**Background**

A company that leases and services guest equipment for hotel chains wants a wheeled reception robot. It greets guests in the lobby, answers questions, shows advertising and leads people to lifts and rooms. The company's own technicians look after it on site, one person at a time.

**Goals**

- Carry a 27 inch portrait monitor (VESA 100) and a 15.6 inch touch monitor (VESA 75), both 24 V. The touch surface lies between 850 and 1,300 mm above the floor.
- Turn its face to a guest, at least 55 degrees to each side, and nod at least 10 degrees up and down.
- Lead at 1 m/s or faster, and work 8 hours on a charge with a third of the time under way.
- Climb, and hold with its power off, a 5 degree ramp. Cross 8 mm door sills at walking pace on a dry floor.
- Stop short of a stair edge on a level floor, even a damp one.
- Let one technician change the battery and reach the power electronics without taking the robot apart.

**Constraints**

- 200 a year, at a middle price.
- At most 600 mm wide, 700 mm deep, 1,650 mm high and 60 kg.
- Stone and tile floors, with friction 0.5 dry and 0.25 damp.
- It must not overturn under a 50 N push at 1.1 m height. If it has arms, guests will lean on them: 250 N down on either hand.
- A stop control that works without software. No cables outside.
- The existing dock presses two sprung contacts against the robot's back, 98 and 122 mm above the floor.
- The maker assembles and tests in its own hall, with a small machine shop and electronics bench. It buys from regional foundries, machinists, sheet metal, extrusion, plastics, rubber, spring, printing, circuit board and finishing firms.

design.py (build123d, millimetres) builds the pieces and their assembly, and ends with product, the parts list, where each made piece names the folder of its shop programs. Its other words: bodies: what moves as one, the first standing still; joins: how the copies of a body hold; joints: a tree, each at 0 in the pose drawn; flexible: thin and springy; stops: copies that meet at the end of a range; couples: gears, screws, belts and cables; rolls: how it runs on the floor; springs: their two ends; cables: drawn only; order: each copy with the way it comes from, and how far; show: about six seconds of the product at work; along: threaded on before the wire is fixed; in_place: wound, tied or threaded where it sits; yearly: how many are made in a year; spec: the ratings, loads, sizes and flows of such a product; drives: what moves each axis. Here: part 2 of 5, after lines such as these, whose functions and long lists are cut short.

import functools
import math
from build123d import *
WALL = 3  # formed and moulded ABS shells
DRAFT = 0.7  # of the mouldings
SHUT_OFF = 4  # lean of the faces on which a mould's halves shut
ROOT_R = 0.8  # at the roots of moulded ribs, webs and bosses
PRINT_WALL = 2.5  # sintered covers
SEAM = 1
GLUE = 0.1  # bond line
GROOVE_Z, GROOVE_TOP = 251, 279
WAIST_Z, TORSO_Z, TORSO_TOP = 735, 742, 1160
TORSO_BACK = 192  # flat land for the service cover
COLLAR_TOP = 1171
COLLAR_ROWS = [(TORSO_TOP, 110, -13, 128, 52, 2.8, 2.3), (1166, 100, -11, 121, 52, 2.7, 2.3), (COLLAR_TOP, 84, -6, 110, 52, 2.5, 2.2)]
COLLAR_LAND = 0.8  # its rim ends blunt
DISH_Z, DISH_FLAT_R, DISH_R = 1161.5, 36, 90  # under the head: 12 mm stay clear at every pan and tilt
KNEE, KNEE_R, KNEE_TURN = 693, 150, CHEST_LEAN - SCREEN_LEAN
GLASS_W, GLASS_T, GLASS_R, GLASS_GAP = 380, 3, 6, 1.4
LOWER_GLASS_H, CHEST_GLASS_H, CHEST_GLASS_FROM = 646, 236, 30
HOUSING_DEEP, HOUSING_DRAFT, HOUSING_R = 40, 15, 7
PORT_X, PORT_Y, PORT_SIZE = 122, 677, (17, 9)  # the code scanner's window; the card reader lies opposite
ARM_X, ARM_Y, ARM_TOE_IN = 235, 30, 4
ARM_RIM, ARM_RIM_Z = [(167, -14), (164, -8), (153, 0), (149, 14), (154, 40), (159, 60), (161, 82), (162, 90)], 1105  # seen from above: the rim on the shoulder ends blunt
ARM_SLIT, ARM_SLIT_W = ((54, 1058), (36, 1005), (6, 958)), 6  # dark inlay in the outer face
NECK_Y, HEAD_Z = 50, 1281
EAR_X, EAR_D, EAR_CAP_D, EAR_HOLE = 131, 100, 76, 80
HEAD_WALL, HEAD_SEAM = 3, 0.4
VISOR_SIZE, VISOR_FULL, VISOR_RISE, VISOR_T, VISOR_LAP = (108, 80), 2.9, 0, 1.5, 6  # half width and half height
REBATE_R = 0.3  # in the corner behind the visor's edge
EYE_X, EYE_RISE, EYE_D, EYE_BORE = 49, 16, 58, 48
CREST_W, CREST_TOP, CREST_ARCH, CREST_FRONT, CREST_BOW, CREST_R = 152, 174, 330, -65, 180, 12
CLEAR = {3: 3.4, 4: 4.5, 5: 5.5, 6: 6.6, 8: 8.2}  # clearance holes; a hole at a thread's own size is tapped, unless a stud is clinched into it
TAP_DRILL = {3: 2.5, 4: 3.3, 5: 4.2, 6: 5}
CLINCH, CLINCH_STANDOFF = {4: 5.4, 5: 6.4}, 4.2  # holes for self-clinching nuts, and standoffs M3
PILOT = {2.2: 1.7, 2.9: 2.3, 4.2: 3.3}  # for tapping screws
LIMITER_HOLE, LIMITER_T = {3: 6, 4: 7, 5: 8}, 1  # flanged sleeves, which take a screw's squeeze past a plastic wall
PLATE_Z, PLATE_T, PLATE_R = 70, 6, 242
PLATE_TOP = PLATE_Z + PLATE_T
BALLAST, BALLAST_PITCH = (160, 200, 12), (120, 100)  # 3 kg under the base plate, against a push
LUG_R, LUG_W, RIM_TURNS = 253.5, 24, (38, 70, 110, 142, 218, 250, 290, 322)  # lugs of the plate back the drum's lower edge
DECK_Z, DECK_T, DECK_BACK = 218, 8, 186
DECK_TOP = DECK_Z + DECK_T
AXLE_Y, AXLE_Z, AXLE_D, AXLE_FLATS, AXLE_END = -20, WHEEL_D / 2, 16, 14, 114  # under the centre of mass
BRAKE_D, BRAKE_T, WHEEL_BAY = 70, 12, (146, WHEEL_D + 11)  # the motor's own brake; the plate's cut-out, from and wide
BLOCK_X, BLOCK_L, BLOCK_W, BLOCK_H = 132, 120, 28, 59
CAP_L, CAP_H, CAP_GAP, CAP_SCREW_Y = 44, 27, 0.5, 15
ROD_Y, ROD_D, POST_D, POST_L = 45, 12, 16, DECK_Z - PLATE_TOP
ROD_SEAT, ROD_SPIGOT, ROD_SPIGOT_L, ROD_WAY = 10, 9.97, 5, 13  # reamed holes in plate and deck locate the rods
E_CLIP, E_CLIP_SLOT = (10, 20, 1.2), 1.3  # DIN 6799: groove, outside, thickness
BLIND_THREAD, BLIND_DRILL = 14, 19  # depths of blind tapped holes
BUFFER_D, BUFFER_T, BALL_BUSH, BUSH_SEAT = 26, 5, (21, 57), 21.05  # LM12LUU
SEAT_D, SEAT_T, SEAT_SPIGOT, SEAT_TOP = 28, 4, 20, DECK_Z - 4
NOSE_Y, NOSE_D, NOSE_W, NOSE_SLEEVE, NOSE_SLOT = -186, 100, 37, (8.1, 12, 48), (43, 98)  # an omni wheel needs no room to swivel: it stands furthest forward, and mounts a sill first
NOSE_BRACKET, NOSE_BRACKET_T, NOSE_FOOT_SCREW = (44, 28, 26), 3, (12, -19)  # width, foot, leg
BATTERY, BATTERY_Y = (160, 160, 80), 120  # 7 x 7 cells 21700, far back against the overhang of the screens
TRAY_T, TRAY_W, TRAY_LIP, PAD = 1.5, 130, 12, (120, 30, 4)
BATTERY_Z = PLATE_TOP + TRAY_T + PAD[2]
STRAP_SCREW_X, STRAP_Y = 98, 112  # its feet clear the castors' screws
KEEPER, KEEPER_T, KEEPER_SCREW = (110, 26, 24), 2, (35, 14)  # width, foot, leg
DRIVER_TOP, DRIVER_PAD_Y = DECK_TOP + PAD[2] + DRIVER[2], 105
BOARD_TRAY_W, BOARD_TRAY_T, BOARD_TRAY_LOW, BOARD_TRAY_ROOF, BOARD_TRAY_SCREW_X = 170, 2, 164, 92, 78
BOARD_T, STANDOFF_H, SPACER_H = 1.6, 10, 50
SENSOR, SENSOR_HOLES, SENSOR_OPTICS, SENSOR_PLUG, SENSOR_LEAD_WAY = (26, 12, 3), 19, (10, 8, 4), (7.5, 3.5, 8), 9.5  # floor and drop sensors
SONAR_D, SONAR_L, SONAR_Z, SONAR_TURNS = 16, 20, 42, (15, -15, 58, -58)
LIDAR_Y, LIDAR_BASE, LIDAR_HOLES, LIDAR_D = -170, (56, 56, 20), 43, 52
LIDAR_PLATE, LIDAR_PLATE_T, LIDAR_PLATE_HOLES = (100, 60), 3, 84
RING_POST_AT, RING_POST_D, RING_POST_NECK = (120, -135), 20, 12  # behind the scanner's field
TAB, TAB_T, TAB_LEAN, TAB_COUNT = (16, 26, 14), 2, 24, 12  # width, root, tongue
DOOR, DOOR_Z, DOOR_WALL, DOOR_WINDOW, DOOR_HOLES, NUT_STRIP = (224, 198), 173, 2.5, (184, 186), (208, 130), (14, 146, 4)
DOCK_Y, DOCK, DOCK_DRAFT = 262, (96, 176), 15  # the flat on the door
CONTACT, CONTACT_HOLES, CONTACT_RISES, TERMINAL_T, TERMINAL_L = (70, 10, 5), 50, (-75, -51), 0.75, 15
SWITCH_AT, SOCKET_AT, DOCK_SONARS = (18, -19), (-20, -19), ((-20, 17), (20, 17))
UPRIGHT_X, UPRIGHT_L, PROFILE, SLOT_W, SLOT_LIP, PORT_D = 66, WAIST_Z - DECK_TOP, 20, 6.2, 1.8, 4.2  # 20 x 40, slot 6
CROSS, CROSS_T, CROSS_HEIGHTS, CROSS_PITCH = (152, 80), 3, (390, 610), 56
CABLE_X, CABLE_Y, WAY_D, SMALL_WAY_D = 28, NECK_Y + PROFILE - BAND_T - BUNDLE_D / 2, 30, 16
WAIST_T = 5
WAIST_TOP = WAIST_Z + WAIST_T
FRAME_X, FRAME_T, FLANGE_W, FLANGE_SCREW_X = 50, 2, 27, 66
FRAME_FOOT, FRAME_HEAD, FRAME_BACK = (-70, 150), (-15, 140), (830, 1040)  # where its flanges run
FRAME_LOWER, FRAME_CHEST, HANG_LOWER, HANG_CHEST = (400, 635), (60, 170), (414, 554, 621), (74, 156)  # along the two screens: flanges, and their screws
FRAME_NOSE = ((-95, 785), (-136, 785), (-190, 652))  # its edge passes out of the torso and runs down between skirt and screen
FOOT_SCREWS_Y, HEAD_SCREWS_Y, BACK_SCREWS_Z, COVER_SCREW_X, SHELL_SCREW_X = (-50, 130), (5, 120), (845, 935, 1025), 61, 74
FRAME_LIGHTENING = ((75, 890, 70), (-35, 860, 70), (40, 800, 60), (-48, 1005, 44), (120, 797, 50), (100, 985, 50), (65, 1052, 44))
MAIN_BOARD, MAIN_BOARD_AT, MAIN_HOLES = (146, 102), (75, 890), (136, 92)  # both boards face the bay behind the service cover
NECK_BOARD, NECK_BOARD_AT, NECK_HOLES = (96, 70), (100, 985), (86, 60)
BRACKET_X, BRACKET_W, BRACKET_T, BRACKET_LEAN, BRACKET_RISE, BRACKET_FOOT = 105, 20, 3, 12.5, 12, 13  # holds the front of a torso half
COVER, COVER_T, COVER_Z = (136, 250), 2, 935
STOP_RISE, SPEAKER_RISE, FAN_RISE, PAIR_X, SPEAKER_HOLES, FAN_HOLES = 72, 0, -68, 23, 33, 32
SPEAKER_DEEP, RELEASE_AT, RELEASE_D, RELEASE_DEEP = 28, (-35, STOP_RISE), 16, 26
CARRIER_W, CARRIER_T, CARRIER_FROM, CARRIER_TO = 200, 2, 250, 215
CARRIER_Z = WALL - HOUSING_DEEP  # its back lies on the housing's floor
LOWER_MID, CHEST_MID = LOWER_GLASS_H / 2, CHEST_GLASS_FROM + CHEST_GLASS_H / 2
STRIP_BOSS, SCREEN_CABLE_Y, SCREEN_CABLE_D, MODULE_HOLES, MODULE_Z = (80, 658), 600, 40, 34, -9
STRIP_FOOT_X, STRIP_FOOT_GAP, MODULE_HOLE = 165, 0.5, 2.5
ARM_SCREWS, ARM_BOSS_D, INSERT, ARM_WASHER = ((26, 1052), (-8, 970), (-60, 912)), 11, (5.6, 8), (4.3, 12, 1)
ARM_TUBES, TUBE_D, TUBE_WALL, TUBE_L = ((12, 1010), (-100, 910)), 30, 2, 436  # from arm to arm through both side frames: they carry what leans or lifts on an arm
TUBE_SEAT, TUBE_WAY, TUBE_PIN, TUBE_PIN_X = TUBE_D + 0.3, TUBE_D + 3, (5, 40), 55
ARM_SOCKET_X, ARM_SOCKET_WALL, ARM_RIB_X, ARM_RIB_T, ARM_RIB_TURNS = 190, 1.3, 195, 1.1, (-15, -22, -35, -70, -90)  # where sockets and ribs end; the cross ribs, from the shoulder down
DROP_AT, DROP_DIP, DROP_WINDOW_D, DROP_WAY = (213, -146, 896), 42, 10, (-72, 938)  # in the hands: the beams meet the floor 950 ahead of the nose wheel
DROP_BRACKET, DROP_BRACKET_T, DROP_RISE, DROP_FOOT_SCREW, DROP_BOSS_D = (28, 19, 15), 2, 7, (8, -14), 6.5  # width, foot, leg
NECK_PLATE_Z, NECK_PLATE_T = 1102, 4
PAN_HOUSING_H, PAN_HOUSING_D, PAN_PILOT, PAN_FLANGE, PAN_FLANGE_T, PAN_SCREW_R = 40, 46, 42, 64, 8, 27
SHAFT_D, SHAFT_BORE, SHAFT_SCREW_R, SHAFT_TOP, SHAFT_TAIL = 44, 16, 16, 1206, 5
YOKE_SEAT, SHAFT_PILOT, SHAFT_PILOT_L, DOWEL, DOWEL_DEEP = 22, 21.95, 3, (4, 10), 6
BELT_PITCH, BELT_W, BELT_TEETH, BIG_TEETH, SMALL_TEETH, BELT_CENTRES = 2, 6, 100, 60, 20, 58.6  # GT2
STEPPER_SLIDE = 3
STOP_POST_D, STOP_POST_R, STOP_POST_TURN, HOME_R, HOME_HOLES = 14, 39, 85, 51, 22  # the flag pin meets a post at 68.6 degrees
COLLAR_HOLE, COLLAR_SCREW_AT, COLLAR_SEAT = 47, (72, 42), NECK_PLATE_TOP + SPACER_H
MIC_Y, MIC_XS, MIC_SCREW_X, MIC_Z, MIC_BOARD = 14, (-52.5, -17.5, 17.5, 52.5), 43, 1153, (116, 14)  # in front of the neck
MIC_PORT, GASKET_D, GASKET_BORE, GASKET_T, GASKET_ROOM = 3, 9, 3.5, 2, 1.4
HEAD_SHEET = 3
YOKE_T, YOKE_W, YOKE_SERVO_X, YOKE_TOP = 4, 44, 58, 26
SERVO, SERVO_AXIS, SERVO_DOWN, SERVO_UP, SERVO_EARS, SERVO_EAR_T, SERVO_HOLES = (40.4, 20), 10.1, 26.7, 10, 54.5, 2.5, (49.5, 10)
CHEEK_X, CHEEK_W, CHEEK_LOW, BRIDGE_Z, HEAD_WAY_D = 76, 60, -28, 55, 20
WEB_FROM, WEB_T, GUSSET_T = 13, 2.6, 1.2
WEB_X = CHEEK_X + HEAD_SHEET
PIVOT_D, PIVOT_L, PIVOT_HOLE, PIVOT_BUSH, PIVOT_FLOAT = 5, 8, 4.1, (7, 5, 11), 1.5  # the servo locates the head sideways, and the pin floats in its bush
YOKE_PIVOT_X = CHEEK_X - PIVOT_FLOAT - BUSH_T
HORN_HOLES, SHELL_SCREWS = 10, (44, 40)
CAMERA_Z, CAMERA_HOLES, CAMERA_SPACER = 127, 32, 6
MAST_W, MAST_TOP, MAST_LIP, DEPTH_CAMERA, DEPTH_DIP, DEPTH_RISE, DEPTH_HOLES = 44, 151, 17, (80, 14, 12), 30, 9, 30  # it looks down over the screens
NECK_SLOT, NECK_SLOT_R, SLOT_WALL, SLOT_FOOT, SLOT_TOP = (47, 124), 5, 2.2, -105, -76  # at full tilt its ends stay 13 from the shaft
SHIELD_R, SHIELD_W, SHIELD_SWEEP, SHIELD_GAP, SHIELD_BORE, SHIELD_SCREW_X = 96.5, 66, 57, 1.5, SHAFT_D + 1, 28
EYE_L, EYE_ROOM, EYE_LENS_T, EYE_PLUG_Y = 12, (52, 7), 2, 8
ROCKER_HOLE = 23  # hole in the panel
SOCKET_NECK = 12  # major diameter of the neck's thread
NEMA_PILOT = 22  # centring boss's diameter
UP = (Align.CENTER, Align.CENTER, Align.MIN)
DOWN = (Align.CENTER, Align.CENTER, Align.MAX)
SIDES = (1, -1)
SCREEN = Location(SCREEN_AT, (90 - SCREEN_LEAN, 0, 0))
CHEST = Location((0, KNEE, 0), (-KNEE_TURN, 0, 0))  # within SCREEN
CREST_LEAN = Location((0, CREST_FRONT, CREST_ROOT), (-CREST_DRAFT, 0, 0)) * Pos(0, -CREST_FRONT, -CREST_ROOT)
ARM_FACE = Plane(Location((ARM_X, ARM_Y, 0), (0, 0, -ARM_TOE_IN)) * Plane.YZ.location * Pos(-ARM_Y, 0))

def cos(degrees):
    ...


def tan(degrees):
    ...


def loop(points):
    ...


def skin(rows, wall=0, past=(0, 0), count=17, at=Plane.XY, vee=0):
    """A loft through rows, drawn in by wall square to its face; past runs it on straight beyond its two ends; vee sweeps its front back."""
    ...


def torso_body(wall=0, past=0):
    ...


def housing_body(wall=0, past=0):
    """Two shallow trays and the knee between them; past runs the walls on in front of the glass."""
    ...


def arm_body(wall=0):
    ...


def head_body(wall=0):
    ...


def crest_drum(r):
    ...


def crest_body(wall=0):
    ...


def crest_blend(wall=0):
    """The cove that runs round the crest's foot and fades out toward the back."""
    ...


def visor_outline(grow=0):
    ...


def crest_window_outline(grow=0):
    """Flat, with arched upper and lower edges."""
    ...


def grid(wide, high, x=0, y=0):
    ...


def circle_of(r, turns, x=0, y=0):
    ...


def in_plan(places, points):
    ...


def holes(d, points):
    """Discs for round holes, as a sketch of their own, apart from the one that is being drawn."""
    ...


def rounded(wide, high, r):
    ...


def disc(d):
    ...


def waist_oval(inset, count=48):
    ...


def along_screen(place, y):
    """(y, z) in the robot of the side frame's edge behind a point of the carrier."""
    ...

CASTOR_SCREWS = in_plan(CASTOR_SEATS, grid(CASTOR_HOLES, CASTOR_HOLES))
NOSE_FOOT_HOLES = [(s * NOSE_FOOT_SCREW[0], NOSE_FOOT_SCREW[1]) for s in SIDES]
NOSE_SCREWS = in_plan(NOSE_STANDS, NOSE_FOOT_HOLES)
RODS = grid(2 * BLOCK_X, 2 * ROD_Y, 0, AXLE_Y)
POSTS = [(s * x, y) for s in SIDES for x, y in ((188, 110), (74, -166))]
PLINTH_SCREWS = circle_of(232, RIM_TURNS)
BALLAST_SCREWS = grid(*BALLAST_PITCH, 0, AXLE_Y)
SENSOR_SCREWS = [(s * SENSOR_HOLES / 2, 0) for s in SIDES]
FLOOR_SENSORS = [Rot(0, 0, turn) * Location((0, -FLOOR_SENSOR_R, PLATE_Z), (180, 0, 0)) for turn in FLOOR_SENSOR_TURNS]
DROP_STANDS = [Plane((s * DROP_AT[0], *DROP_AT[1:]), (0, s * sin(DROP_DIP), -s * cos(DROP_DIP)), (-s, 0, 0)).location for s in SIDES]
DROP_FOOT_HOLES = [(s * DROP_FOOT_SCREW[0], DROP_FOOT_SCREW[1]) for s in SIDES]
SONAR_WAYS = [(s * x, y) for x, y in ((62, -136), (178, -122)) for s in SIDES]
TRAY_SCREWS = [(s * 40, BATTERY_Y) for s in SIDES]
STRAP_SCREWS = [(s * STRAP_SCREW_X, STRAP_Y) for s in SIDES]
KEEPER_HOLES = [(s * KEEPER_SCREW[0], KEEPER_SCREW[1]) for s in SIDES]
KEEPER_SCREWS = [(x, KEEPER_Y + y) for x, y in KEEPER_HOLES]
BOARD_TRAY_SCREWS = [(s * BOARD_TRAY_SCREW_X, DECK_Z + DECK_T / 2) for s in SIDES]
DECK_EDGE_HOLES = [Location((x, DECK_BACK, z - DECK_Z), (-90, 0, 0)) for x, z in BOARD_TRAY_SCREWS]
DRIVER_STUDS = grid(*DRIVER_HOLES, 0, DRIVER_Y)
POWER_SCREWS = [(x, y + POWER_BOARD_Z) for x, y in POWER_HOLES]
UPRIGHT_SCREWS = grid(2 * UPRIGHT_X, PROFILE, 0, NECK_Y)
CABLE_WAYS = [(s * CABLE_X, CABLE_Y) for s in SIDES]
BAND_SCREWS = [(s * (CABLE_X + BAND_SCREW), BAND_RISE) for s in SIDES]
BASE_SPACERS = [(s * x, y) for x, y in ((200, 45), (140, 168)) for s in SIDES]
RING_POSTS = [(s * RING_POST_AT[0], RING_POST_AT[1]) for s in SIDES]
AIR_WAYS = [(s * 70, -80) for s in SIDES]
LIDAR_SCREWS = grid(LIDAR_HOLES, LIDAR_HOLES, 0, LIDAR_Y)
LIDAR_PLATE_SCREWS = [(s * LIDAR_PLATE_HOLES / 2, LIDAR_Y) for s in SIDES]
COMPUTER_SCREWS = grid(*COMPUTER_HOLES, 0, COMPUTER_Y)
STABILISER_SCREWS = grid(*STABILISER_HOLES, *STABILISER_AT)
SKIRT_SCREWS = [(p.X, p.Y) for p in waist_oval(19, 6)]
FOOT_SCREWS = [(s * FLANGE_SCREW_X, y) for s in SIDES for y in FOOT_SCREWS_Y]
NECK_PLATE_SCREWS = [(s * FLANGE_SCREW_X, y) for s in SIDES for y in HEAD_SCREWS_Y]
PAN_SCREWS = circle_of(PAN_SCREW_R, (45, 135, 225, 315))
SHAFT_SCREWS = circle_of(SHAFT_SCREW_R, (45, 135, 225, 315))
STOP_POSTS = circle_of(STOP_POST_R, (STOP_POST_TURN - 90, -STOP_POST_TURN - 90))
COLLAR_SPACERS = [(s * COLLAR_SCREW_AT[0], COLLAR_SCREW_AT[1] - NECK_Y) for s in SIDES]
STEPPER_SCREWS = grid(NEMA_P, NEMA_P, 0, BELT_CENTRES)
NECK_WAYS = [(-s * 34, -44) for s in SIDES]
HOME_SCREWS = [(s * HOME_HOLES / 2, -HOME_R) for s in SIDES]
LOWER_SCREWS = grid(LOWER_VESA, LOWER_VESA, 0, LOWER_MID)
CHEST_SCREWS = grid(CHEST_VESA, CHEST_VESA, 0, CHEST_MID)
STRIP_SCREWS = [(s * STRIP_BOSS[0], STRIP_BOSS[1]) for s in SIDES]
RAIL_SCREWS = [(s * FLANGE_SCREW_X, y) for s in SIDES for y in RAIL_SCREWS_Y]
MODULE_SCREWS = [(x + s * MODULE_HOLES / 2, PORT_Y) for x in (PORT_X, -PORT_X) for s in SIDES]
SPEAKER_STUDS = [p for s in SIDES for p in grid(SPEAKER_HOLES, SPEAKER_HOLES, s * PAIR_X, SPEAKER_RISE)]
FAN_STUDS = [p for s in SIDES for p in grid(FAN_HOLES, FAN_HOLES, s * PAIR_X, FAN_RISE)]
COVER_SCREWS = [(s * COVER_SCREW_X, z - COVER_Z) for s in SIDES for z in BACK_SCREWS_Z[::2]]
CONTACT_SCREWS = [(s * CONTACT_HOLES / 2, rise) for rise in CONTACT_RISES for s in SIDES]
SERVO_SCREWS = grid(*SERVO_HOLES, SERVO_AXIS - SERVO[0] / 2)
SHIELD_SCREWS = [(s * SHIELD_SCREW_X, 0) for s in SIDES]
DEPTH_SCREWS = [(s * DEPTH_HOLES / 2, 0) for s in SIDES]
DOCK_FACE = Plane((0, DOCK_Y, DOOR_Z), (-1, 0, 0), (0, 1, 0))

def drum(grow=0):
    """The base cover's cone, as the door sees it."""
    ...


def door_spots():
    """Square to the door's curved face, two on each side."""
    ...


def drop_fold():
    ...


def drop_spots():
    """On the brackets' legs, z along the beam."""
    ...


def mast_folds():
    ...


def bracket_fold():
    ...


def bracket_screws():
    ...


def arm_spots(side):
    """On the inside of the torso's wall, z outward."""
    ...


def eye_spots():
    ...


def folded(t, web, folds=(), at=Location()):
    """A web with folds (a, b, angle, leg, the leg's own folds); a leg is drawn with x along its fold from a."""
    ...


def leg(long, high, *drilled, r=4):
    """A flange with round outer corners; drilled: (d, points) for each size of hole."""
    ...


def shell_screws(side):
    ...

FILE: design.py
def flange_openings(span):
    with BuildSketch(mode=Mode.PRIVATE) as openings:
        with Locations(*[(s * FLANGE_SCREW_X, sum(span) / 2) for s in SIDES]):
            RectangleRounded(42, span[1] - span[0] + 14, 6)
    return openings.sketch


def screen_cable_way(d=SCREEN_CABLE_D + 6):
    return holes(d, [(0, SCREEN_CABLE_Y)])


def make_display_housing():
    lower = flange_openings(FRAME_LOWER) + screen_cable_way() + holes(CLEAR[4], STRIP_SCREWS) + holes(LIMITER_HOLE[4], LOWER_SCREWS) + holes(LIMITER_HOLE[5], RAIL_SCREWS)
    chest = flange_openings(FRAME_CHEST) + holes(LIMITER_HOLE[4], CHEST_SCREWS)
    with BuildPart() as housing:
        add(housing_body())
        add(housing_body(WALL, 5), mode=Mode.SUBTRACT)
        for place, cuts in ((Location(), lower), (CHEST, chest)):
            extrude(place * Pos(0, 0, -HOUSING_DEEP - 1) * cuts, 2 * WALL, mode=Mode.SUBTRACT)
    return housing.part


def make_visor():
    with BuildPart() as visor:
        add(head_body())
        add(head_body(VISOR_T), mode=Mode.SUBTRACT)
        extrude(visor_outline(), 150, dir=(0, -1, 0), mode=Mode.INTERSECT)
        with Locations(*eye_spots()):
            Cylinder(EYE_D / 2 + GLUE, 30, mode=Mode.SUBTRACT)
    return visor.part


def crest_prism(grow):
    return Solid.extrude((Plane.XZ.offset(150) * crest_window_outline(grow)).face(), (0, 175 + CREST_FRONT, 0))


def make_crest_window():
    """The window's outline on the crest's bowed front, thickened inward."""
    front = crest_drum(CREST_BOW).faces().filter_by(GeomType.CYLINDER)[0] & crest_prism(0)
    with BuildPart() as window:
        thicken(front.faces()[0], -VISOR_T)
    return window.part


# ---------------------------------------------------------------- moulded shells
def ribbed_room(body, *ribs):
    """The room in a shell, less what stands in it on rounded roots"""
    with BuildPart() as room:
        add(body)
        for rib in ribs:
            add(rib, mode=Mode.SUBTRACT)
            fillet(room.edges(Select.NEW), ROOT_R)
    return room.part


def arm_inlay_outline(grow=0):
    with BuildSketch(mode=Mode.PRIVATE) as inlay:
        SlotArc(Edge.make_three_point_arc(*ARM_SLIT), ARM_SLIT_W + 2 * grow)
    return inlay.sketch


def arm_outside():
    with BuildPart() as outside:
        add(arm_body())
        extrude(ARM_FACE * arm_inlay_outline(0.3), -1 - GLUE, mode=Mode.SUBTRACT)
    return outside.part


def arm_core_work():
    """Inside the left arm: sockets for the two tubes, bosses for three inserts and the drop sensor, and ribs that tie them to each other and to the flanks"""
    deep, bore, seat = 60, INSERT[0] / 2, WALL + INSERT[1] + 1
    lean, spine = deep * tan(DRAFT), sorted(ARM_SCREWS + ARM_TUBES, reverse=True)
    mouth = TUBE_SEAT / 2 + (TUBE_L / 2 - ARM_SOCKET_X) * tan(DRAFT)
    sockets = [Plane.YZ.offset(ARM_SOCKET_X).location * Pos(at) for at in ARM_TUBES]
    studs = [DROP_STANDS[0] * Location((x, y, 0), (180, 0, 0)) for x, y in DROP_FOOT_HOLES]
    ribs = [(at, 3 * deep, turn) for at, turn in zip(spine, ARM_RIB_TURNS)]
    ribs += [((Vector(a) + Vector(b)) / 2, math.dist(a, b), math.degrees(math.atan2(b[1] - a[1], b[0] - a[0]))) for a, b in zip(spine, spine[1:])]
    with BuildPart() as work:
        for at, long, turn in ribs:
            with BuildSketch(Plane.YZ.offset(ARM_RIB_X)):
                with Locations(at):
                    Rectangle(long, ARM_RIB_T, rotation=turn)
            extrude(amount=ARM_X - ARM_RIB_X, taper=-DRAFT)
        for places, r in ((arm_spots(1), ARM_BOSS_D / 2), (sockets, mouth + ARM_SOCKET_WALL), (studs, DROP_BOSS_D / 2)):
            with Locations(*places):
                Cone(r, r + lean, deep, align=UP)
        with Locations(*sockets):
            Cone(mouth, mouth - lean, deep, align=UP, mode=Mode.SUBTRACT)
        with Locations(*studs):
            Cylinder(PILOT[2.9] / 2, 6.6, align=UP, mode=Mode.SUBTRACT)
        for place in arm_spots(1):
            floor = ARM_X + (place.position.Y - ARM_Y) * tan(ARM_TOE_IN) - WALL - place.position.X - 0.6
            add(place * turned((0, 0), (bore, 0), (bore, seat), (bore - (floor - seat) * tan(DRAFT), floor), (0, floor)), mode=Mode.SUBTRACT)
    return work.part


@functools.cache
def arm_room():
    return ribbed_room(arm_body(WALL), arm_core_work())


def housing_seat():
    """A seam's width round the display housing's left edge. Behind the housing it leans away, so that the arm's rim has draft there"""
    blend, floor, reach = KNEE_R * tan(KNEE_TURN / 2), -HOUSING_DEEP - SEAM, 300
    side = lambda z: GLASS_W / 2 + GLASS_GAP + (WALL + SEAM) / cos(HOUSING_DRAFT) + z * tan(HOUSING_DRAFT)
    with BuildSketch(Plane.XZ) as outline:
        Polygon((0, floor - side(floor) * tan(SHUT_OFF)), (side(floor), floor), (side(5), 5), (side(5), reach), (0, reach), align=None)
        fillet(outline.vertices().sort_by_distance((side(floor), floor))[0], HOUSING_R + SEAM)
    with BuildPart() as seat:
        extrude(Pos(0, KNEE - blend) * outline.sketch, reach, dir=(0, -1, 0))
        revolve(Pos(0, KNEE - blend) * outline.sketch, Axis((0, KNEE - blend, -KNEE_R), (-1, 0, 0)), KNEE_TURN)
        add(CHEST * Pos(0, blend) * Solid.extrude(outline.sketch.face(), (0, reach, 0)))
    return seat.part


def arm_seats():
    """What the left arm lies against, and what its rim is cut back by."""
    back, front = [(130, y + s * (x - 130) * tan(SHUT_OFF)) for (x, y), s in zip((ARM_RIM[-1], ARM_RIM[0]), SIDES)]
    with BuildPart(mode=Mode.PRIVATE) as rim:
        with BuildSketch(Plane.XY.offset(ARM_RIM_Z)):
            with BuildLine():
                Spline(ARM_RIM)
                Polyline(ARM_RIM[-1], back, front, ARM_RIM[0])
            make_face()
        extrude(amount=COLLAR_TOP - ARM_RIM_Z, dir=(0, 0, 1))
    return [rim.part, torso_body(), SCREEN * housing_seat()]


@functools.cache
def make_left_arm():
    with BuildPart() as arm:
        add(arm_outside())
        add(arm_room(), mode=Mode.SUBTRACT)
        add(arm_seats(), mode=Mode.SUBTRACT)
        with Locations(drop_spots()[0]):  # the drop sensor looks out of the hand's underside
            Cylinder(DROP_WINDOW_D / 2, 14 * WALL, align=UP, mode=Mode.SUBTRACT)
    return arm.solids().sort_by(SortBy.VOLUME)[-1]


def make_right_arm():
    return mirror(make_left_arm(), Plane.YZ)


def arm_inlay_blank():
    return 1, arm_inlay_outline()


def make_arm_inlay():
    return folded(*arm_inlay_blank())


@functools.cache
def head_parts(way, wall):
    """The upper (1) or lower (-1) half as a full body, drawn in by wall."""
    with BuildPart() as half:
        add(head_body(wall))
        split(bisect_by=Plane.XY.offset(way * HEAD_SEAM / 2), keep=Keep.TOP if way > 0 else Keep.BOTTOM)
        if way > 0:
            add(crest_body(wall))
            add(crest_blend(wall))
    return half.part


def head_webs(way):
    """Two ribbed webs, which are screwed to the head frame through the ear holes"""
    relief = (BRIDGE_Z - WEB_FROM) * tan(DRAFT)
    with BuildPart() as webs:
        with BuildSketch(Plane.XY.offset(WEB_FROM)):
            with Locations((WEB_X + relief, 0)):
                Rectangle(WEB_T - relief, CHEEK_W - 2, align=(Align.MIN, Align.CENTER))
                Rectangle(EAR_X - WEB_X, GUSSET_T, align=(Align.MIN, Align.CENTER))
        extrude(amount=90, taper=-DRAFT)
        fillet(webs.edges().filter_by(lambda e: e.length > 80 and abs(e.center().Y) < 5 and e.center().X < WEB_X + 5), WEB_T / 2)
        with BuildSketch(Plane.XZ):
            Polygon((WEB_X + 4, WEB_FROM - 0.5), (EAR_X + 9, WEB_FROM - 0.5), (EAR_X + 9, 62), align=None)
        extrude(amount=5, both=True, mode=Mode.SUBTRACT)
        with Locations(*[(WEB_X, s * SHELL_SCREWS[0] / 2, WEB_FROM) for s in SIDES]):  # flat seats round the screws
            Box(1, 7, BRIDGE_Z - WEB_FROM + 5, align=(Align.MIN, Align.CENTER, Align.MIN))
        mirror(about=Plane.YZ)
    return webs.part if way > 0 else webs.part.mirror(Plane.XY)


def neck_slot():
    with BuildPart() as slot:
        with BuildSketch(Plane.XY.offset(SLOT_FOOT)):
            RectangleRounded(*NECK_SLOT, NECK_SLOT_R)
        extrude(amount=SLOT_TOP - SLOT_FOOT + 1, taper=-DRAFT)
    return slot.part


def slot_wall():
    """It stands round the neck's slot and rises to the shield, so that no finger finds a way into the head"""
    with BuildPart() as wall:
        with BuildSketch(Plane.XY.offset(SLOT_FOOT)):
            RectangleRounded(NECK_SLOT[0] + 2 * SLOT_WALL, NECK_SLOT[1] + 2 * SLOT_WALL, NECK_SLOT_R + SLOT_WALL)
        extrude(amount=SLOT_TOP - SLOT_FOOT, taper=DRAFT)
        Cylinder(SHIELD_R + SHIELD_GAP, SHIELD_W, rotation=(0, -90, 0), mode=Mode.SUBTRACT)
    return wall.part


@functools.cache
def head_room(way):
    return ribbed_room(head_parts(way, HEAD_WALL), head_webs(way), *[slot_wall()] * (way < 0))


@functools.cache
def visor_rebate():
    with BuildPart(mode=Mode.PRIVATE) as rebate:
        extrude(visor_outline(0.4), 150, dir=(0, -1, 0))
        add(head_body(VISOR_T + GLUE), mode=Mode.SUBTRACT)
        fillet(rebate.edges(Select.NEW), REBATE_R)
    return rebate.part


def head_windows(way):
    """The stepped openings for the visor and the crest's window."""
    visor = [visor_rebate(), Pos(0, -CHEEK_W * 0.75) * Solid.extrude(visor_outline(-VISOR_LAP), (0, -100, 0))]
    return visor + [crest_prism(0.5) - CREST_LEAN * crest_drum(CREST_BOW - VISOR_T - GLUE), crest_prism(-4)] * (way > 0)


def head_holes(way):
    """For the ears, and in the lower half the slot that the neck swings in"""
    ears = [Solid.make_cylinder(EAR_HOLE / 2, 10, Plane((s * (EAR_X - 7), 0, 0), z_dir=(s, 0, 0))) for s in SIDES]
    return ears + [neck_slot()] * (way < 0)


def head_half(way):
    (foot, *outside), (mouth, *inside) = [sorted(body.faces(), key=lambda f: way * f.center().Z) for body in (head_parts(way, 0), head_room(way))]
    with BuildPart() as half:
        add(Solid(Shell([*outside, *inside, Face(foot.outer_wire(), [mouth.outer_wire()])])))
        for opening in head_windows(way) + head_holes(way):
            add(opening, mode=Mode.SUBTRACT)
        extrude(Plane.YZ * holes(CLEAR[3], grid(*SHELL_SCREWS)), WEB_X + 5, both=True, mode=Mode.SUBTRACT)
    return half.part


def make_upper_head():
    return head_half(1)


def make_lower_head():
    return head_half(-1)


def dock_flat(wall=0):
    with BuildPart(mode=Mode.PRIVATE) as flat:
        extrude(Pos(0, 0, -wall) * rounded(DOCK[0] - 2 * wall, DOCK[1] - 2 * wall, 12 - wall), -14, taper=-DOCK_DRAFT)
        fillet(flat.edges().group_by(Axis.Z)[-1], 1.5 * DOOR_WALL - wall)
    return flat.part


def door_outside():
    with BuildPart() as outside:
        extrude(rounded(*DOOR, 14), -40)
        add(drum(DOOR_WALL), mode=Mode.INTERSECT)
        add(dock_flat())
        fillet(outside.edges(Select.NEW), DOOR_WALL / 2)
    return outside.part


def door_room():
    with BuildPart() as room:
        add(drum())
        add(dock_flat(DOOR_WALL))
        fillet(room.edges(Select.NEW), 1.5 * DOOR_WALL)
    return room.part


def door_holes():
    sizes = ((LIMITER_HOLE[3], CONTACT_SCREWS), (ROCKER_HOLE + 0.1, [SWITCH_AT]), (SOCKET_NECK + 0.3, [SOCKET_AT]), (SONAR_D, DOCK_SONARS))
    return [Pos(x, y, -2 * DOOR_WALL) * Solid.make_cylinder(d / 2, 2 * DOOR_WALL) for d, points in sizes for x, y in points]


def make_door():
    """On the back of the drum. The power board's plugs lie just behind it, the battery and the board tray come out through it, and its flat faces the dock"""
    with BuildPart() as door:
        add(door_outside())
        add([door_room(), *door_holes()], mode=Mode.SUBTRACT)
        with Locations(*[DOCK_FACE.location.inverse() * place for place in door_spots()[1]]):
            Cylinder(CLEAR[4] / 2, 4 * DOOR_WALL, mode=Mode.SUBTRACT)
    return door.part


# ---------------------------------------------------------------- sintered covers
def make_strip():
    blend, end = KNEE_R * tan(KNEE_TURN / 2), CHEST_GLASS_FROM - SEAM / 2
    tops = [(CHEST * Pos(0, y, 0)).position for y in (blend, end)]
    with BuildPart() as strip:
        with BuildSketch(Plane.YZ) as side:
            with BuildLine():
                Line((LOWER_GLASS_H + SEAM / 2, 0), (KNEE - blend, 0))
                TangentArc((KNEE - blend, 0), (tops[0].Y, tops[0].Z), tangent=(1, 0))
                Line(*[(p.Y, p.Z) for p in tops])
                offset(amount=GLASS_T, side=Side.RIGHT)
            make_face()
        extrude(side.sketch, GLASS_W / 2, both=True)
        with Locations((0, LOWER_GLASS_H + 4, -1)):  # rib
            Box(GLASS_W - 16, 2, 13, align=DOWN)
        for points, foot, d, pilot in ((STRIP_SCREWS, CARRIER_Z + CARRIER_T, 11, PILOT[4.2]), (MODULE_SCREWS, MODULE_Z, 6, PILOT[2.2])):
            with Locations(*[(x, y, foot) for x, y in points]):  # bosses
                Cylinder(d / 2, -foot - 2, align=UP)
                Cylinder(pilot / 2, min(-foot - 2, 13), align=UP, mode=Mode.SUBTRACT)
        with Locations(*[place * Pos(s * STRIP_FOOT_X, y, CARRIER_Z + STRIP_FOOT_GAP) for place, y in ((Location(), STRIP_BOSS[1]), (CHEST, end - 8)) for s in SIDES]):
            Cylinder(3, -CARRIER_Z - 2, align=UP)  # feet, which stand on the housing's floor under a push
        extrude(Pos(PORT_X, PORT_Y, 1) * rounded(*PORT_SIZE, 2), -6, mode=Mode.SUBTRACT)
    return strip.part


def collar_dish(wall=0):
    rim = (DISH_R, COLLAR_TOP + 1 - wall)
    with BuildPart() as dish:
        with BuildSketch(Plane.XZ.offset(-NECK_Y)):
            with BuildLine():
                Polyline(rim, (DISH_R, COLLAR_TOP + 5), (0, COLLAR_TOP + 5), (0, DISH_Z - wall), (DISH_FLAT_R, DISH_Z - wall))
                TangentArc((DISH_FLAT_R, DISH_Z - wall), rim, tangent=(1, 0))
            make_face()
        revolve(axis=Axis((0, NECK_Y, 0), (0, 0, 1)))
    return dish.part


def collar_room():
    with BuildPart() as room:
        add(skin([(z - PRINT_WALL, half - 3, front + 3, back - 3, *rest) for z, half, front, back, *rest in COLLAR_ROWS], count=5))
        with Locations((0, NECK_Y, TORSO_TOP + SEAM / 2)):
            Box(300, 200, 10, align=DOWN)
        add(collar_dish(PRINT_WALL), mode=Mode.SUBTRACT)
    return room.part


def make_collar():
    with BuildPart() as collar:
        add(skin(COLLAR_ROWS, past=(2, 0), count=5))
        split(bisect_by=Plane.XY.offset(TORSO_TOP + SEAM / 2 + COLLAR_LAND), keep=Keep.TOP)
        extrude(collar.faces().sort_by(Axis.Z)[0], COLLAR_LAND + PRINT_WALL)
        add(collar_room(), mode=Mode.SUBTRACT)
        with Locations(*[(x, NECK_Y + y, COLLAR_SEAT) for x, y in STOP_POSTS + COLLAR_SPACERS]):
            Cylinder(6.5, COLLAR_TOP - COLLAR_SEAT - 1, align=UP)
        with Locations(*[(x, NECK_Y + y, COLLAR_TOP) for x, y in STOP_POSTS + COLLAR_SPACERS]):
            CounterBoreHole(CLEAR[4] / 2, 4.3, COLLAR_TOP - COLLAR_SEAT - PRINT_WALL)
        with Locations(*[(s * MIC_SCREW_X, MIC_Y, MIC_Z) for s in SIDES]):
            Cylinder(3.5, COLLAR_TOP - MIC_Z - 1, align=UP)
            Cylinder(PILOT[2.2] / 2, 6, align=UP, mode=Mode.SUBTRACT)
        with Locations(*[(x, MIC_Y, MIC_Z + GASKET_ROOM) for x in MIC_XS]):  # a duct for each microphone
            Cylinder(GASKET_D / 2, COLLAR_TOP - MIC_Z - GASKET_ROOM - 1, align=UP)
            Hole(MIC_PORT / 2)
        add(collar_dish(), mode=Mode.SUBTRACT)
        with Locations((0, NECK_Y, COLLAR_TOP)):
            Hole(COLLAR_HOLE / 2)
    return collar.part


def make_neck_shield():
    """It hangs under the yoke, curved about the tilt axis, and keeps the head's slot shut at every tilt"""
    seat = SHAFT_TOP - HEAD_Z
    with BuildPart() as shield:
        with BuildSketch(Plane.XY.offset(seat)):  # a sleeve round the shaft, with two bosses
            Circle(SHIELD_BORE / 2 + PRINT_WALL)
            SlotCenterToCenter(2 * SHIELD_SCREW_X, 8)
        extrude(amount=-SHIELD_R - seat)
        Cylinder(SHIELD_R - PRINT_WALL / 2, SHIELD_W, rotation=(0, -90, 0), mode=Mode.INTERSECT)
        with BuildSketch(Plane.YZ):
            Circle(SHIELD_R)
            Circle(SHIELD_R - PRINT_WALL, mode=Mode.SUBTRACT)
            Polygon((0, 0), *circle_of(2 * SHIELD_R, (270 - SHIELD_SWEEP, 270 + SHIELD_SWEEP)), align=None, mode=Mode.INTERSECT)
        extrude(amount=SHIELD_W / 2, both=True)
        with Locations((0, 0, seat)):
            Hole(SHIELD_BORE / 2)
        with Locations(*[(x, y, seat) for x, y in SHIELD_SCREWS]):
            Hole(PILOT[2.9] / 2, 11)
    return shield.part


def make_ear_pod():
    r, barb, grip, deep = EAR_HOLE / 2 - 0.2, 1.4, HEAD_WALL + 0.25, 17
    with BuildPart() as hooks:  # four U-shaped spring hooks with a lead-in, and a ramp of 45 degrees by which the pod prises off
        with BuildSketch(Plane.XZ):
            Polygon((r - 5.9, 1), (r - 3.6, 1), (r - 3.6, 2 - deep), (r - 2.2, 2 - deep), (r - 1.6, -grip), (r, -grip),
                    (r + barb, -grip - barb), (r + barb, -grip - barb - 0.7), (r - 0.4, -deep), (r - 5.4, -deep), align=None)
        revolve(axis=Axis.Z, revolution_arc=24)
    with BuildPart() as spigot:  # it centres the pod and takes a knock from the side
        with BuildSketch(Plane.XZ):
            Polygon((r - 2.5, 1), (r, 1), (r, -HEAD_WALL), (r - 0.6, -HEAD_WALL - 1), (r - 2.5, -HEAD_WALL - 1), align=None)
        revolve(axis=Axis.Z, revolution_arc=58)
    with BuildPart() as pod:
        with BuildSketch(Plane.XZ) as side:
            Polygon((0, 0), (EAR_D / 2, 0), (EAR_D / 2, 1.2), (EAR_D / 2 - 5, 3.5), (EAR_CAP_D / 2 + 0.3, 4.5), (EAR_CAP_D / 2 + 0.3, 2), (0, 2), align=None)
        revolve(side.sketch, Axis.Z)
        add([feature.part.rotate(Axis.Z, start + 90 * k) for feature, start in ((hooks, 33), (spigot, 61)) for k in range(4)])
    return pod.part


def make_ear_cap():
    with BuildPart() as cap:
        with BuildSketch(Plane.XZ):
            with BuildLine():
                Polyline((0, 5), (0, 0), (EAR_CAP_D / 2, 0), (EAR_CAP_D / 2, 2.6))
                TangentArc((0, 5), (EAR_CAP_D / 2, 2.6), tangent=(1, 0))
            make_face()
        revolve(axis=Axis.Z)
    return cap.part


# ---------------------------------------------------------------- plates and folded sheet
def base_plate_blank():
    with BuildSketch() as plate:
        Circle(PLATE_R)
        for s in SIDES:
            with Locations((s * PLATE_R, AXLE_Y)):
                RectangleRounded(2 * (PLATE_R - WHEEL_BAY[0]), WHEEL_BAY[1], 8, mode=Mode.SUBTRACT)
            with Locations((s * BLOCK_X, AXLE_Y)):
                RectangleRounded(76, CAP_L + 8, 8, mode=Mode.SUBTRACT)
        fillet(plate.vertices().filter_by(lambda v: abs(math.hypot(v.X, v.Y) - PLATE_R) < 0.01), 5)
        with Locations(*[Rot(0, 0, turn) * Pos(LUG_R - LUG_W / 2, 0) for turn in RIM_TURNS]):
            RectangleRounded(LUG_W, LUG_W, 4)
        with Locations((0, NOSE_Y)):
            RectangleRounded(*NOSE_SLOT, 6, mode=Mode.SUBTRACT)
        for d, points in ((6, CASTOR_SCREWS + BALLAST_SCREWS), (CLEAR[6], POSTS), (ROD_SEAT, RODS), (5, STRAP_SCREWS + KEEPER_SCREWS + NOSE_SCREWS), (SMALL_WAY_D, SONAR_WAYS), (4, PLINTH_SCREWS + TRAY_SCREWS),
                          (3, in_plan(FLOOR_SENSORS, SENSOR_SCREWS)), (SENSOR_LEAD_WAY, in_plan(FLOOR_SENSORS, [(0, 0)]))):
            add(holes(d, points), mode=Mode.SUBTRACT)
    return PLATE_T, plate.sketch


def deck_blank():
    with BuildSketch() as deck:
        Circle(PLATE_R - 2)
        with Locations((0, DECK_BACK)):  # the board tray is screwed to this edge
            Rectangle(2 * PLATE_R, PLATE_R, align=(Align.CENTER, Align.MIN), mode=Mode.SUBTRACT)
        for d, points in ((CLEAR[6], POSTS + RING_POSTS), (ROD_SEAT, RODS), (CLEAR[5], UPRIGHT_SCREWS), (6, BASE_SPACERS), (WAY_D, CABLE_WAYS),
                          (4, COMPUTER_SCREWS + STABILISER_SCREWS + LIDAR_PLATE_SCREWS), (70, AIR_WAYS)):  # the largest let warm air rise
            add(holes(d, points), mode=Mode.SUBTRACT)
        with Locations((0, LIDAR_Y + 14)):  # the scanner goes in from below
            RectangleRounded(LIDAR_BASE[0] + 8, LIDAR_BASE[1] + 36, 6, mode=Mode.SUBTRACT)
    return DECK_T, deck.sketch

def scanner_plate_blank():
    with BuildSketch() as plate:
        with Locations((0, LIDAR_Y)):
            RectangleRounded(*LIDAR_PLATE, 6)
        add([holes(CLEAR[3], LIDAR_SCREWS), holes(CLEAR[4], LIDAR_PLATE_SCREWS)], mode=Mode.SUBTRACT)
    return LIDAR_PLATE_T, plate.sketch


def board_tray_blank():
    """Its face holds the power board toward the door, and the wheel driver hangs under its roof. Two screws in the deck's edge free it, and it draws straight out."""
    half, top = BOARD_TRAY_W / 2, DRIVER_TOP - BOARD_TRAY_T
    with BuildSketch() as face:
        with Locations((0, top)):
            Rectangle(BOARD_TRAY_W, top - BOARD_TRAY_LOW, align=(Align.CENTER, Align.MAX))
        fillet(face.vertices().group_by(Axis.Y)[0], 6)
        add([holes(CLEAR[4], BOARD_TRAY_SCREWS), holes(CLINCH_STANDOFF, POWER_SCREWS)], mode=Mode.SUBTRACT)
    roof = leg(BOARD_TRAY_W, BOARD_TRAY_ROOF, (4, [(half + x, DECK_BACK - BOARD_TRAY_T - y) for x, y in DRIVER_STUDS]))
    return BOARD_TRAY_T, face.sketch, [((-half, top), (half, top), -90, roof)]


def nose_bracket_blank():
    wide, foot, high = NOSE_BRACKET
    with BuildSketch() as web:
        Rectangle(wide, foot, align=(Align.CENTER, Align.MAX))
        fillet(web.vertices().group_by(Axis.Y)[0], 4)
        add(holes(CLEAR[5], NOSE_FOOT_HOLES), mode=Mode.SUBTRACT)
    cheek = leg(wide, high, (CLEAR[8], [(wide / 2, PLATE_Z - 2 * NOSE_BRACKET_T - NOSE_D / 2)]), r=12)
    return NOSE_BRACKET_T, web.sketch, [((-wide / 2, 0), (wide / 2, 0), 90, cheek)]


def ballast_blank():
    with BuildSketch() as ballast:
        RectangleRounded(*BALLAST[:2], 6)
        add(holes(CLEAR[6], grid(*BALLAST_PITCH)), mode=Mode.SUBTRACT)
    return BALLAST[2], ballast.sketch


def nut_strip_blank():
    with BuildSketch() as strip:
        RectangleRounded(*NUT_STRIP[:2], 3)
        add(holes(4, [(0, s * DOOR_HOLES[1] / 2) for s in SIDES]), mode=Mode.SUBTRACT)
    return NUT_STRIP[2], strip.sketch


def torso_bracket_blank():
    with BuildSketch() as foot:
        Rectangle(BRACKET_W, BRACKET_FOOT + 10, align=(Align.CENTER, Align.MAX))
        fillet(foot.vertices().group_by(Axis.Y)[0], 4)
        with Locations((0, -BRACKET_FOOT)):  # it slides up to the shell
            SlotCenterToCenter(4, CLEAR[5], rotation=90, mode=Mode.SUBTRACT)
    return BRACKET_T, foot.sketch, [(*bracket_fold(), leg(BRACKET_W, BRACKET_RISE + 8, (CLINCH[4], [(BRACKET_W / 2, BRACKET_RISE)]), r=6))]


def battery_tray_blank():
    half = BATTERY[1] / 2 + 0.5 - TRAY_T
    with BuildSketch() as floor:
        Rectangle(TRAY_W, 2 * half)
        add(holes(CLEAR[4], [(x, 0) for x, _ in TRAY_SCREWS]), mode=Mode.SUBTRACT)
    return TRAY_T, floor.sketch, [((TRAY_W / 2, -half), (-TRAY_W / 2, -half), 90, leg(TRAY_W, TRAY_LIP))]


def battery_keeper_blank():
    """Two thumb screws free it; the pack then slides out under its strap and through the door."""
    wide, foot, high = KEEPER
    return KEEPER_T, Pos(-wide / 2, 0) * leg(wide, foot, (CLEAR[5], [(x + wide / 2, y) for x, y in KEEPER_HOLES])), [((wide / 2, 0), (-wide / 2, 0), 90, leg(wide, high))]


def drop_bracket_blank():
    wide, foot, high = DROP_BRACKET
    with BuildSketch() as web:
        Rectangle(wide, foot, align=(Align.CENTER, Align.MAX))
        fillet(web.vertices().group_by(Axis.Y)[0], 4)
        add(holes(CLEAR[3], DROP_FOOT_HOLES), mode=Mode.SUBTRACT)
    return DROP_BRACKET_T, web.sketch, [(*drop_fold(), leg(wide, high, (3, [(wide / 2 + x, DROP_RISE) for x, _ in SENSOR_SCREWS]), (SENSOR_LEAD_WAY, [(wide / 2, DROP_RISE)])))]


def rim_tab_blank():
    """Bonded inside the base ring; its tongue centres the skirt's rim and backs it against a knock."""
    wide, root, tongue = TAB
    return TAB_T, Rectangle(wide, root, align=(Align.CENTER, Align.MAX), mode=Mode.PRIVATE), [((-wide / 2, 0), (wide / 2, 0), TAB_LEAN, leg(wide, tongue))]


def gasket_blank():
    return GASKET_T, disc(GASKET_D) - disc(GASKET_BORE)


def battery_strap_blank():
    half, wide = BATTERY[0] / 2 + 0.5 - TRAY_T, PAD[1]
    drop = BATTERY_Z + BATTERY[2] + PAD[2] - PLATE_TOP - 3 * TRAY_T
    foot = leg(wide, 22, (CLEAR[5], [(wide / 2, STRAP_SCREW_X - half - 3 * TRAY_T)]))
    side = (leg(wide, drop, r=0), ((0, drop), (wide, drop), 90, foot))
    return TRAY_T, Rectangle(2 * half, wide, mode=Mode.PRIVATE), [((s * half, s * wide / 2), (s * half, -s * wide / 2), -90, *side) for s in SIDES]


def pad_blank():
    return PAD[2], rounded(*PAD[:2], 3)


def buffer_blank():
    with BuildSketch() as washer:
        Circle(BUFFER_D / 2)
        Circle(ROD_D / 2 + 0.1, mode=Mode.SUBTRACT)
    return BUFFER_T, washer.sketch


def contact_blank():
    with BuildSketch() as strip:
        SlotOverall(*CONTACT[:2])
        add(holes(3, [(s * CONTACT_HOLES / 2, 0) for s in SIDES]), mode=Mode.SUBTRACT)
    return CONTACT[2], strip.sketch


def cross_plate_blank():
    with BuildSketch() as plate:
        RectangleRounded(*CROSS, 6)
        SlotOverall(80, 36, mode=Mode.SUBTRACT)
        add([holes(CLEAR[5], grid(2 * UPRIGHT_X, CROSS_PITCH)), holes(4, BAND_SCREWS)], mode=Mode.SUBTRACT)
    return CROSS_T, plate.sketch


def waist_plate_blank():
    """Its black edge shows in the gap at the waist."""
    with BuildSketch() as plate:
        add(Face(loop(waist_oval(4))))
        for d, points in ((CLEAR[5], UPRIGHT_SCREWS), (5, FOOT_SCREWS + bracket_screws()), (4, SKIRT_SCREWS), (WAY_D, CABLE_WAYS)):
            add(holes(d, points), mode=Mode.SUBTRACT)
    return WAIST_T, plate.sketch


def side_frame_blank():
    """Drawn in (y, z). Its five flanges take the waist plate, the torso, the neck plate and the two faces of the carrier."""
    bend = 2 * FRAME_T
    out = lambda x: x - FRAME_X - bend
    foot = [(y, WAIST_TOP + bend) for y in FRAME_FOOT[::-1]]
    lower = [along_screen(SCREEN, y) for y in FRAME_LOWER]
    chest = [along_screen(SCREEN * CHEST, y) for y in FRAME_CHEST]
    head = [(y, NECK_PLATE_Z - bend) for y in FRAME_HEAD]
    back = [(TORSO_BACK - WALL - bend, z) for z in FRAME_BACK[::-1]]
    with BuildSketch() as web:
        Polygon(*reversed([*foot, *FRAME_NOSE, *lower, *chest, *head, *back, (back[1][0] - 10, 790)]), align=None)
        for y, z, d in FRAME_LIGHTENING:
            add(holes(d, [(y, z)]), mode=Mode.SUBTRACT)
        add([holes(TUBE_SEAT, ARM_TUBES), holes(SMALL_WAY_D, [DROP_WAY])], mode=Mode.SUBTRACT)
        add(holes(CLINCH_STANDOFF, grid(*MAIN_HOLES, *MAIN_BOARD_AT) + grid(*NECK_HOLES, *NECK_BOARD_AT)), mode=Mode.SUBTRACT)
    row = lambda stations, start: [(abs(v - start), out(FLANGE_SCREW_X)) for v in stations]
    drilled = [(foot, (CLEAR[5], row((*FOOT_SCREWS_Y, NECK_Y - PROFILE / 2, NECK_Y + PROFILE / 2), FRAME_FOOT[1]))),
               (lower, (CLEAR[5], row(HANG_LOWER, FRAME_LOWER[0]))),
               (chest, (CLEAR[5], row(HANG_CHEST, FRAME_CHEST[0]))),
               (head, (CLINCH[5], row(HEAD_SCREWS_Y, FRAME_HEAD[0]) + [(COLLAR_SCREW_AT[1] - FRAME_HEAD[0], out(COLLAR_SCREW_AT[0]))])),
               (back, (CLINCH[4], [(FRAME_BACK[1] - z, out(x)) for x, z in shell_screws(1)]))]
    return FRAME_T, web.sketch, [(a, b, 90, leg(math.dist(a, b), FLANGE_W, pattern)) for (a, b), pattern in drilled]


def carrier_blank():
    shift = (-CARRIER_Z + CARRIER_T) * tan(KNEE_TURN / 2)  # from the knee of the glass to the bend's tangents
    top = KNEE - shift
    hung = lambda stations, start=0: [(s * FLANGE_SCREW_X + start, y) for s in SIDES for y in stations]
    with BuildSketch() as lower:
        with Locations((0, CARRIER_FROM)):
            Rectangle(CARRIER_W, top - CARRIER_FROM, align=(Align.CENTER, Align.MIN))
        fillet(lower.vertices().group_by(Axis.Y)[0], 15)
        add(screen_cable_way(SCREEN_CABLE_D), mode=Mode.SUBTRACT)
        for d, points in ((CLEAR[4], LOWER_SCREWS + STRIP_SCREWS), (CLEAR[5], hung(HANG_LOWER) + RAIL_SCREWS), (80, [(0, LOWER_MID)]), (120, [(0, 465)])):
            add(holes(d, points), mode=Mode.SUBTRACT)
    chest = leg(CARRIER_W, CARRIER_TO - shift, (CLEAR[4], [(x + CARRIER_W / 2, y - shift) for x, y in CHEST_SCREWS]),
                (CLINCH[5], hung([y - shift for y in HANG_CHEST], CARRIER_W / 2)), (60, [(CARRIER_W / 2, CHEST_MID - shift)]), r=15)
    return CARRIER_T, lower.sketch, [((-CARRIER_W / 2, top), (CARRIER_W / 2, top), -KNEE_TURN, chest)]


def service_cover_blank():
    with BuildSketch() as cover:
        RectangleRounded(*COVER, 12)
        for d, points in ((CLEAR[4], COVER_SCREWS), (3, SPEAKER_STUDS + FAN_STUDS), (RELEASE_D + 0.2, [RELEASE_AT]), (22.3, [(0, STOP_RISE)])):  # 22 mm stop button
            add(holes(d, points), mode=Mode.SUBTRACT)
        for x, y in [(s * PAIR_X, rise) for s in SIDES for rise in (SPEAKER_RISE, FAN_RISE)]:  # grilles
            for step, long in ((-12, 20), (-6, 32), (0, 34), (6, 32), (12, 20)):
                with Locations((x, y + step)):
                    SlotOverall(long, 3.5, mode=Mode.SUBTRACT)
        with Locations(*[(0, FAN_RISE + 30 + 6 * k) for k in range(2)], (0, 32), (0, 38)):  # air inlet
            SlotOverall(84, 3.5, mode=Mode.SUBTRACT)
    return COVER_T, cover.sketch


def neck_plate_blank():
    with BuildSketch() as plate:
        with Locations((0, sum(FRAME_HEAD) / 2 - NECK_Y)):
            RectangleRounded(2 * (FRAME_X + 2 * FRAME_T + FLANGE_W), FRAME_HEAD[1] - FRAME_HEAD[0], 12)
        for d, points in ((PAN_PILOT + 0.2, [(0, 0)]), (CLEAR[4], PAN_SCREWS), (CLEAR[6], STOP_POSTS), (3, HOME_SCREWS), (4, COLLAR_SPACERS),
                          (CLEAR[5], [(x, y - NECK_Y) for x, y in NECK_PLATE_SCREWS]), (SMALL_WAY_D, NECK_WAYS)):
            add(holes(d, points), mode=Mode.SUBTRACT)
        for d, points in ((NEMA_PILOT + 0.4, [(0, BELT_CENTRES)]), (CLEAR[3], STEPPER_SCREWS)):  # the motor slides to tension the belt
            with Locations(*points):
                SlotCenterToCenter(STEPPER_SLIDE, d, rotation=90, mode=Mode.SUBTRACT)
    return NECK_PLATE_T, plate.sketch


def yoke_blank():
    """The servo goes in from between the cheeks, horn first, so that its lead passes no window; a driver reaches its screws through slots in the other cheek."""
    bend, half = 2 * YOKE_T, YOKE_W / 2
    left, right, axis = YOKE_SERVO_X + SERVO_EAR_T - YOKE_T, bend - YOKE_PIVOT_X, HEAD_Z - SHAFT_TOP - bend
    with BuildSketch() as floor:
        Polygon((right, -half), (left, -half), (left, half), (right, half), align=None)
        add([disc(YOKE_SEAT), holes(CLEAR[4], SHAFT_SCREWS), holes(CLEAR[3], SHIELD_SCREWS), holes(DOWEL[0] + 0.1, [(SHAFT_SCREW_R, 0)])], mode=Mode.SUBTRACT)
    with BuildSketch() as servo_cheek:
        add(leg(YOKE_W, axis + YOKE_TOP, (4, [(half + y, axis + x) for x, y in SERVO_SCREWS]), r=10))
        with Locations((half, axis + SERVO_AXIS - SERVO[0] / 2)):
            Rectangle(SERVO[1] + 0.6, SERVO[0] + 0.6, mode=Mode.SUBTRACT)
    with BuildSketch() as pivot_cheek:
        add(leg(YOKE_W, axis + YOKE_TOP, (PIVOT_BUSH[0], [(half, axis)]), r=10))
        with Locations(*[(half, axis + x) for x, _ in SERVO_SCREWS[::2]]):
            SlotCenterToCenter(SERVO_HOLES[1], 9, mode=Mode.SUBTRACT)
    return YOKE_T, floor.sketch, [((left, half), (left, -half), 90, servo_cheek.sketch), ((right, -half), (right, half), 90, pivot_cheek.sketch)]


def head_frame_blank():
    """A bridge with two cheeks hanging from it and a mast for the cameras."""
    span, half, axis = CHEEK_X - HEAD_SHEET, CHEEK_W / 2, BRIDGE_Z - 2 * HEAD_SHEET
    with BuildSketch() as bridge:
        Rectangle(2 * span, CHEEK_W)
        Circle(HEAD_WAY_D / 2, mode=Mode.SUBTRACT)
    shells = (3, grid(*SHELL_SCREWS, half, axis))
    horn = leg(CHEEK_W, axis - CHEEK_LOW, shells, (CLEAR[3], grid(HORN_HOLES, HORN_HOLES, half, axis)), r=6)
    pivot = leg(CHEEK_W, axis - CHEEK_LOW, shells, (PIVOT_HOLE, [(half, axis)]), r=6)
    eye = CAMERA_Z - BRIDGE_Z - HEAD_SHEET
    (foot, top), mid = mast_folds(), MAST_W / 2
    mast = leg(MAST_W, top[0][1], (3, grid(CAMERA_HOLES, CAMERA_HOLES, mid, eye)), (HEAD_WAY_D, [(mid, eye)]), r=0)
    lip = leg(MAST_W, MAST_LIP, (CLEAR[3], [(mid + x, DEPTH_RISE) for x, _ in DEPTH_SCREWS]))
    return HEAD_SHEET, bridge.sketch, [((span, half), (span, -half), -90, horn), ((-span, -half), (-span, half), -90, pivot), (*foot, mast, (*top, lip))]


def eye_lens_blank():
    return EYE_LENS_T, disc(EYE_BORE - 2 * GLUE)


def make_base_plate():
    return folded(*base_plate_blank())


def make_deck():
    with BuildPart() as deck:
        add(folded(*deck_blank()))
        with Locations(*[place * Rot(180, 0, 0) for place in DECK_EDGE_HOLES]):
            add(blind_hole(4), mode=Mode.SUBTRACT)
    return deck.part


def make_nose_bracket():
    return folded(*nose_bracket_blank())


def make_scanner_plate():
    return folded(*scanner_plate_blank())


def make_board_tray():
    return folded(*board_tray_blank())


def make_ballast():
    return folded(*ballast_blank())


def make_nut_strip():
    return folded(*nut_strip_blank())


def make_torso_bracket():
    return folded(*torso_bracket_blank())


def make_battery_tray():
    return folded(*battery_tray_blank())


def make_battery_keeper():
    return folded(*battery_keeper_blank())


def make_drop_bracket():
    return folded(*drop_bracket_blank())


def make_rim_tab():
    return folded(*rim_tab_blank())


def make_gasket():
    return folded(*gasket_blank())


def make_battery_strap():
    return folded(*battery_strap_blank())


def make_pad():
    return folded(*pad_blank())


def make_buffer():
    return folded(*buffer_blank())


def make_contact():
    return folded(*contact_blank())


def make_cross_plate():
    return folded(*cross_plate_blank())


def make_waist_plate():
    return folded(*waist_plate_blank())


def make_left_frame():
    return folded(*side_frame_blank())


def make_right_frame():
    return mirror(make_left_frame(), Plane.XY)


def make_carrier():
    return folded(*carrier_blank())


def make_service_cover():
    return folded(*service_cover_blank())


def make_neck_plate():
    return folded(*neck_plate_blank())


def make_yoke():
    return folded(*yoke_blank())


def make_head_frame():
    return folded(*head_frame_blank())


def make_eye_lens():
    return folded(*eye_lens_blank())


# ---------------------------------------------------------------- turned, milled and sawn pieces
def turned(*profile):
    """A body of revolution about z from its (radius, height) outline."""
    with BuildPart(mode=Mode.PRIVATE) as piece:
        with BuildSketch(Plane.XZ):
            Polygon(*profile, align=None)
        revolve(axis=Axis.Z)
    return piece.part


def drill_point(d):
    return d / 2 * tan(31)


def blind_outline(m):
    """(radius, depth) of a blind tapped hole, from its point to its mouth."""
    r = TAP_DRILL[m] / 2
    return [(0, BLIND_DRILL + drill_point(2 * r)), (r, BLIND_DRILL), (r, BLIND_THREAD), (m / 2, BLIND_THREAD), (m / 2, 0)]


def blind_hole(m):
    return turned(*blind_outline(m), (0, 0))


def pillar(d, long, *threads):
    """A bar that is tapped at its foot and at its head."""
    foot, head = [[*blind_outline(m), (d / 2 - 0.5, 0), (d / 2, 0.5)] for m in threads]
    return turned(*foot, *[(x, long - z) for x, z in head[::-1]])


def make_post():
    return pillar(POST_D, POST_L, 6, 6)


ROD_GROOVE = SEAT_TOP - PLATE_TOP


def make_guide_rod():
    """Hardened shaft, h6. Its spigots stand in base plate and deck, and a clip in its groove keeps the spring on while the deck is off."""
    r, spigot = ROD_D / 2, ROD_SPIGOT / 2
    foot = [(x, z - ROD_SPIGOT_L) for x, z in (*blind_outline(6), (spigot - 0.5, 0), (spigot, 0.5))] + [(spigot, 0), (r - 0.3, 0), (r, 0.3)]
    groove = [(r, ROD_GROOVE), (E_CLIP[0] / 2, ROD_GROOVE), (E_CLIP[0] / 2, ROD_GROOVE + E_CLIP_SLOT), (r, ROD_GROOVE + E_CLIP_SLOT)]
    return turned(*foot, *groove, *[(x, POST_L - z) for x, z in foot[::-1]])


RING_POST_STEP, RING_POST_L = GROOVE_Z - WALL - DECK_TOP, GROOVE_TOP - DECK_TOP


def make_ring_post():
    """Its shoulder carries the floor of the scanner groove, its head the front of the base ring."""
    r, neck = RING_POST_D / 2, RING_POST_NECK / 2
    head = [*blind_outline(6), (neck - 0.5, 0), (neck, 0.5)]
    return turned(*blind_outline(6), (r - 0.5, 0), (r, 0.5), (r, RING_POST_STEP - 0.3), (r - 0.3, RING_POST_STEP), (neck, RING_POST_STEP), *[(x, RING_POST_L - z) for x, z in head[::-1]])


def make_stop_post():
    return pillar(STOP_POST_D, SPACER_H, 6, 4)
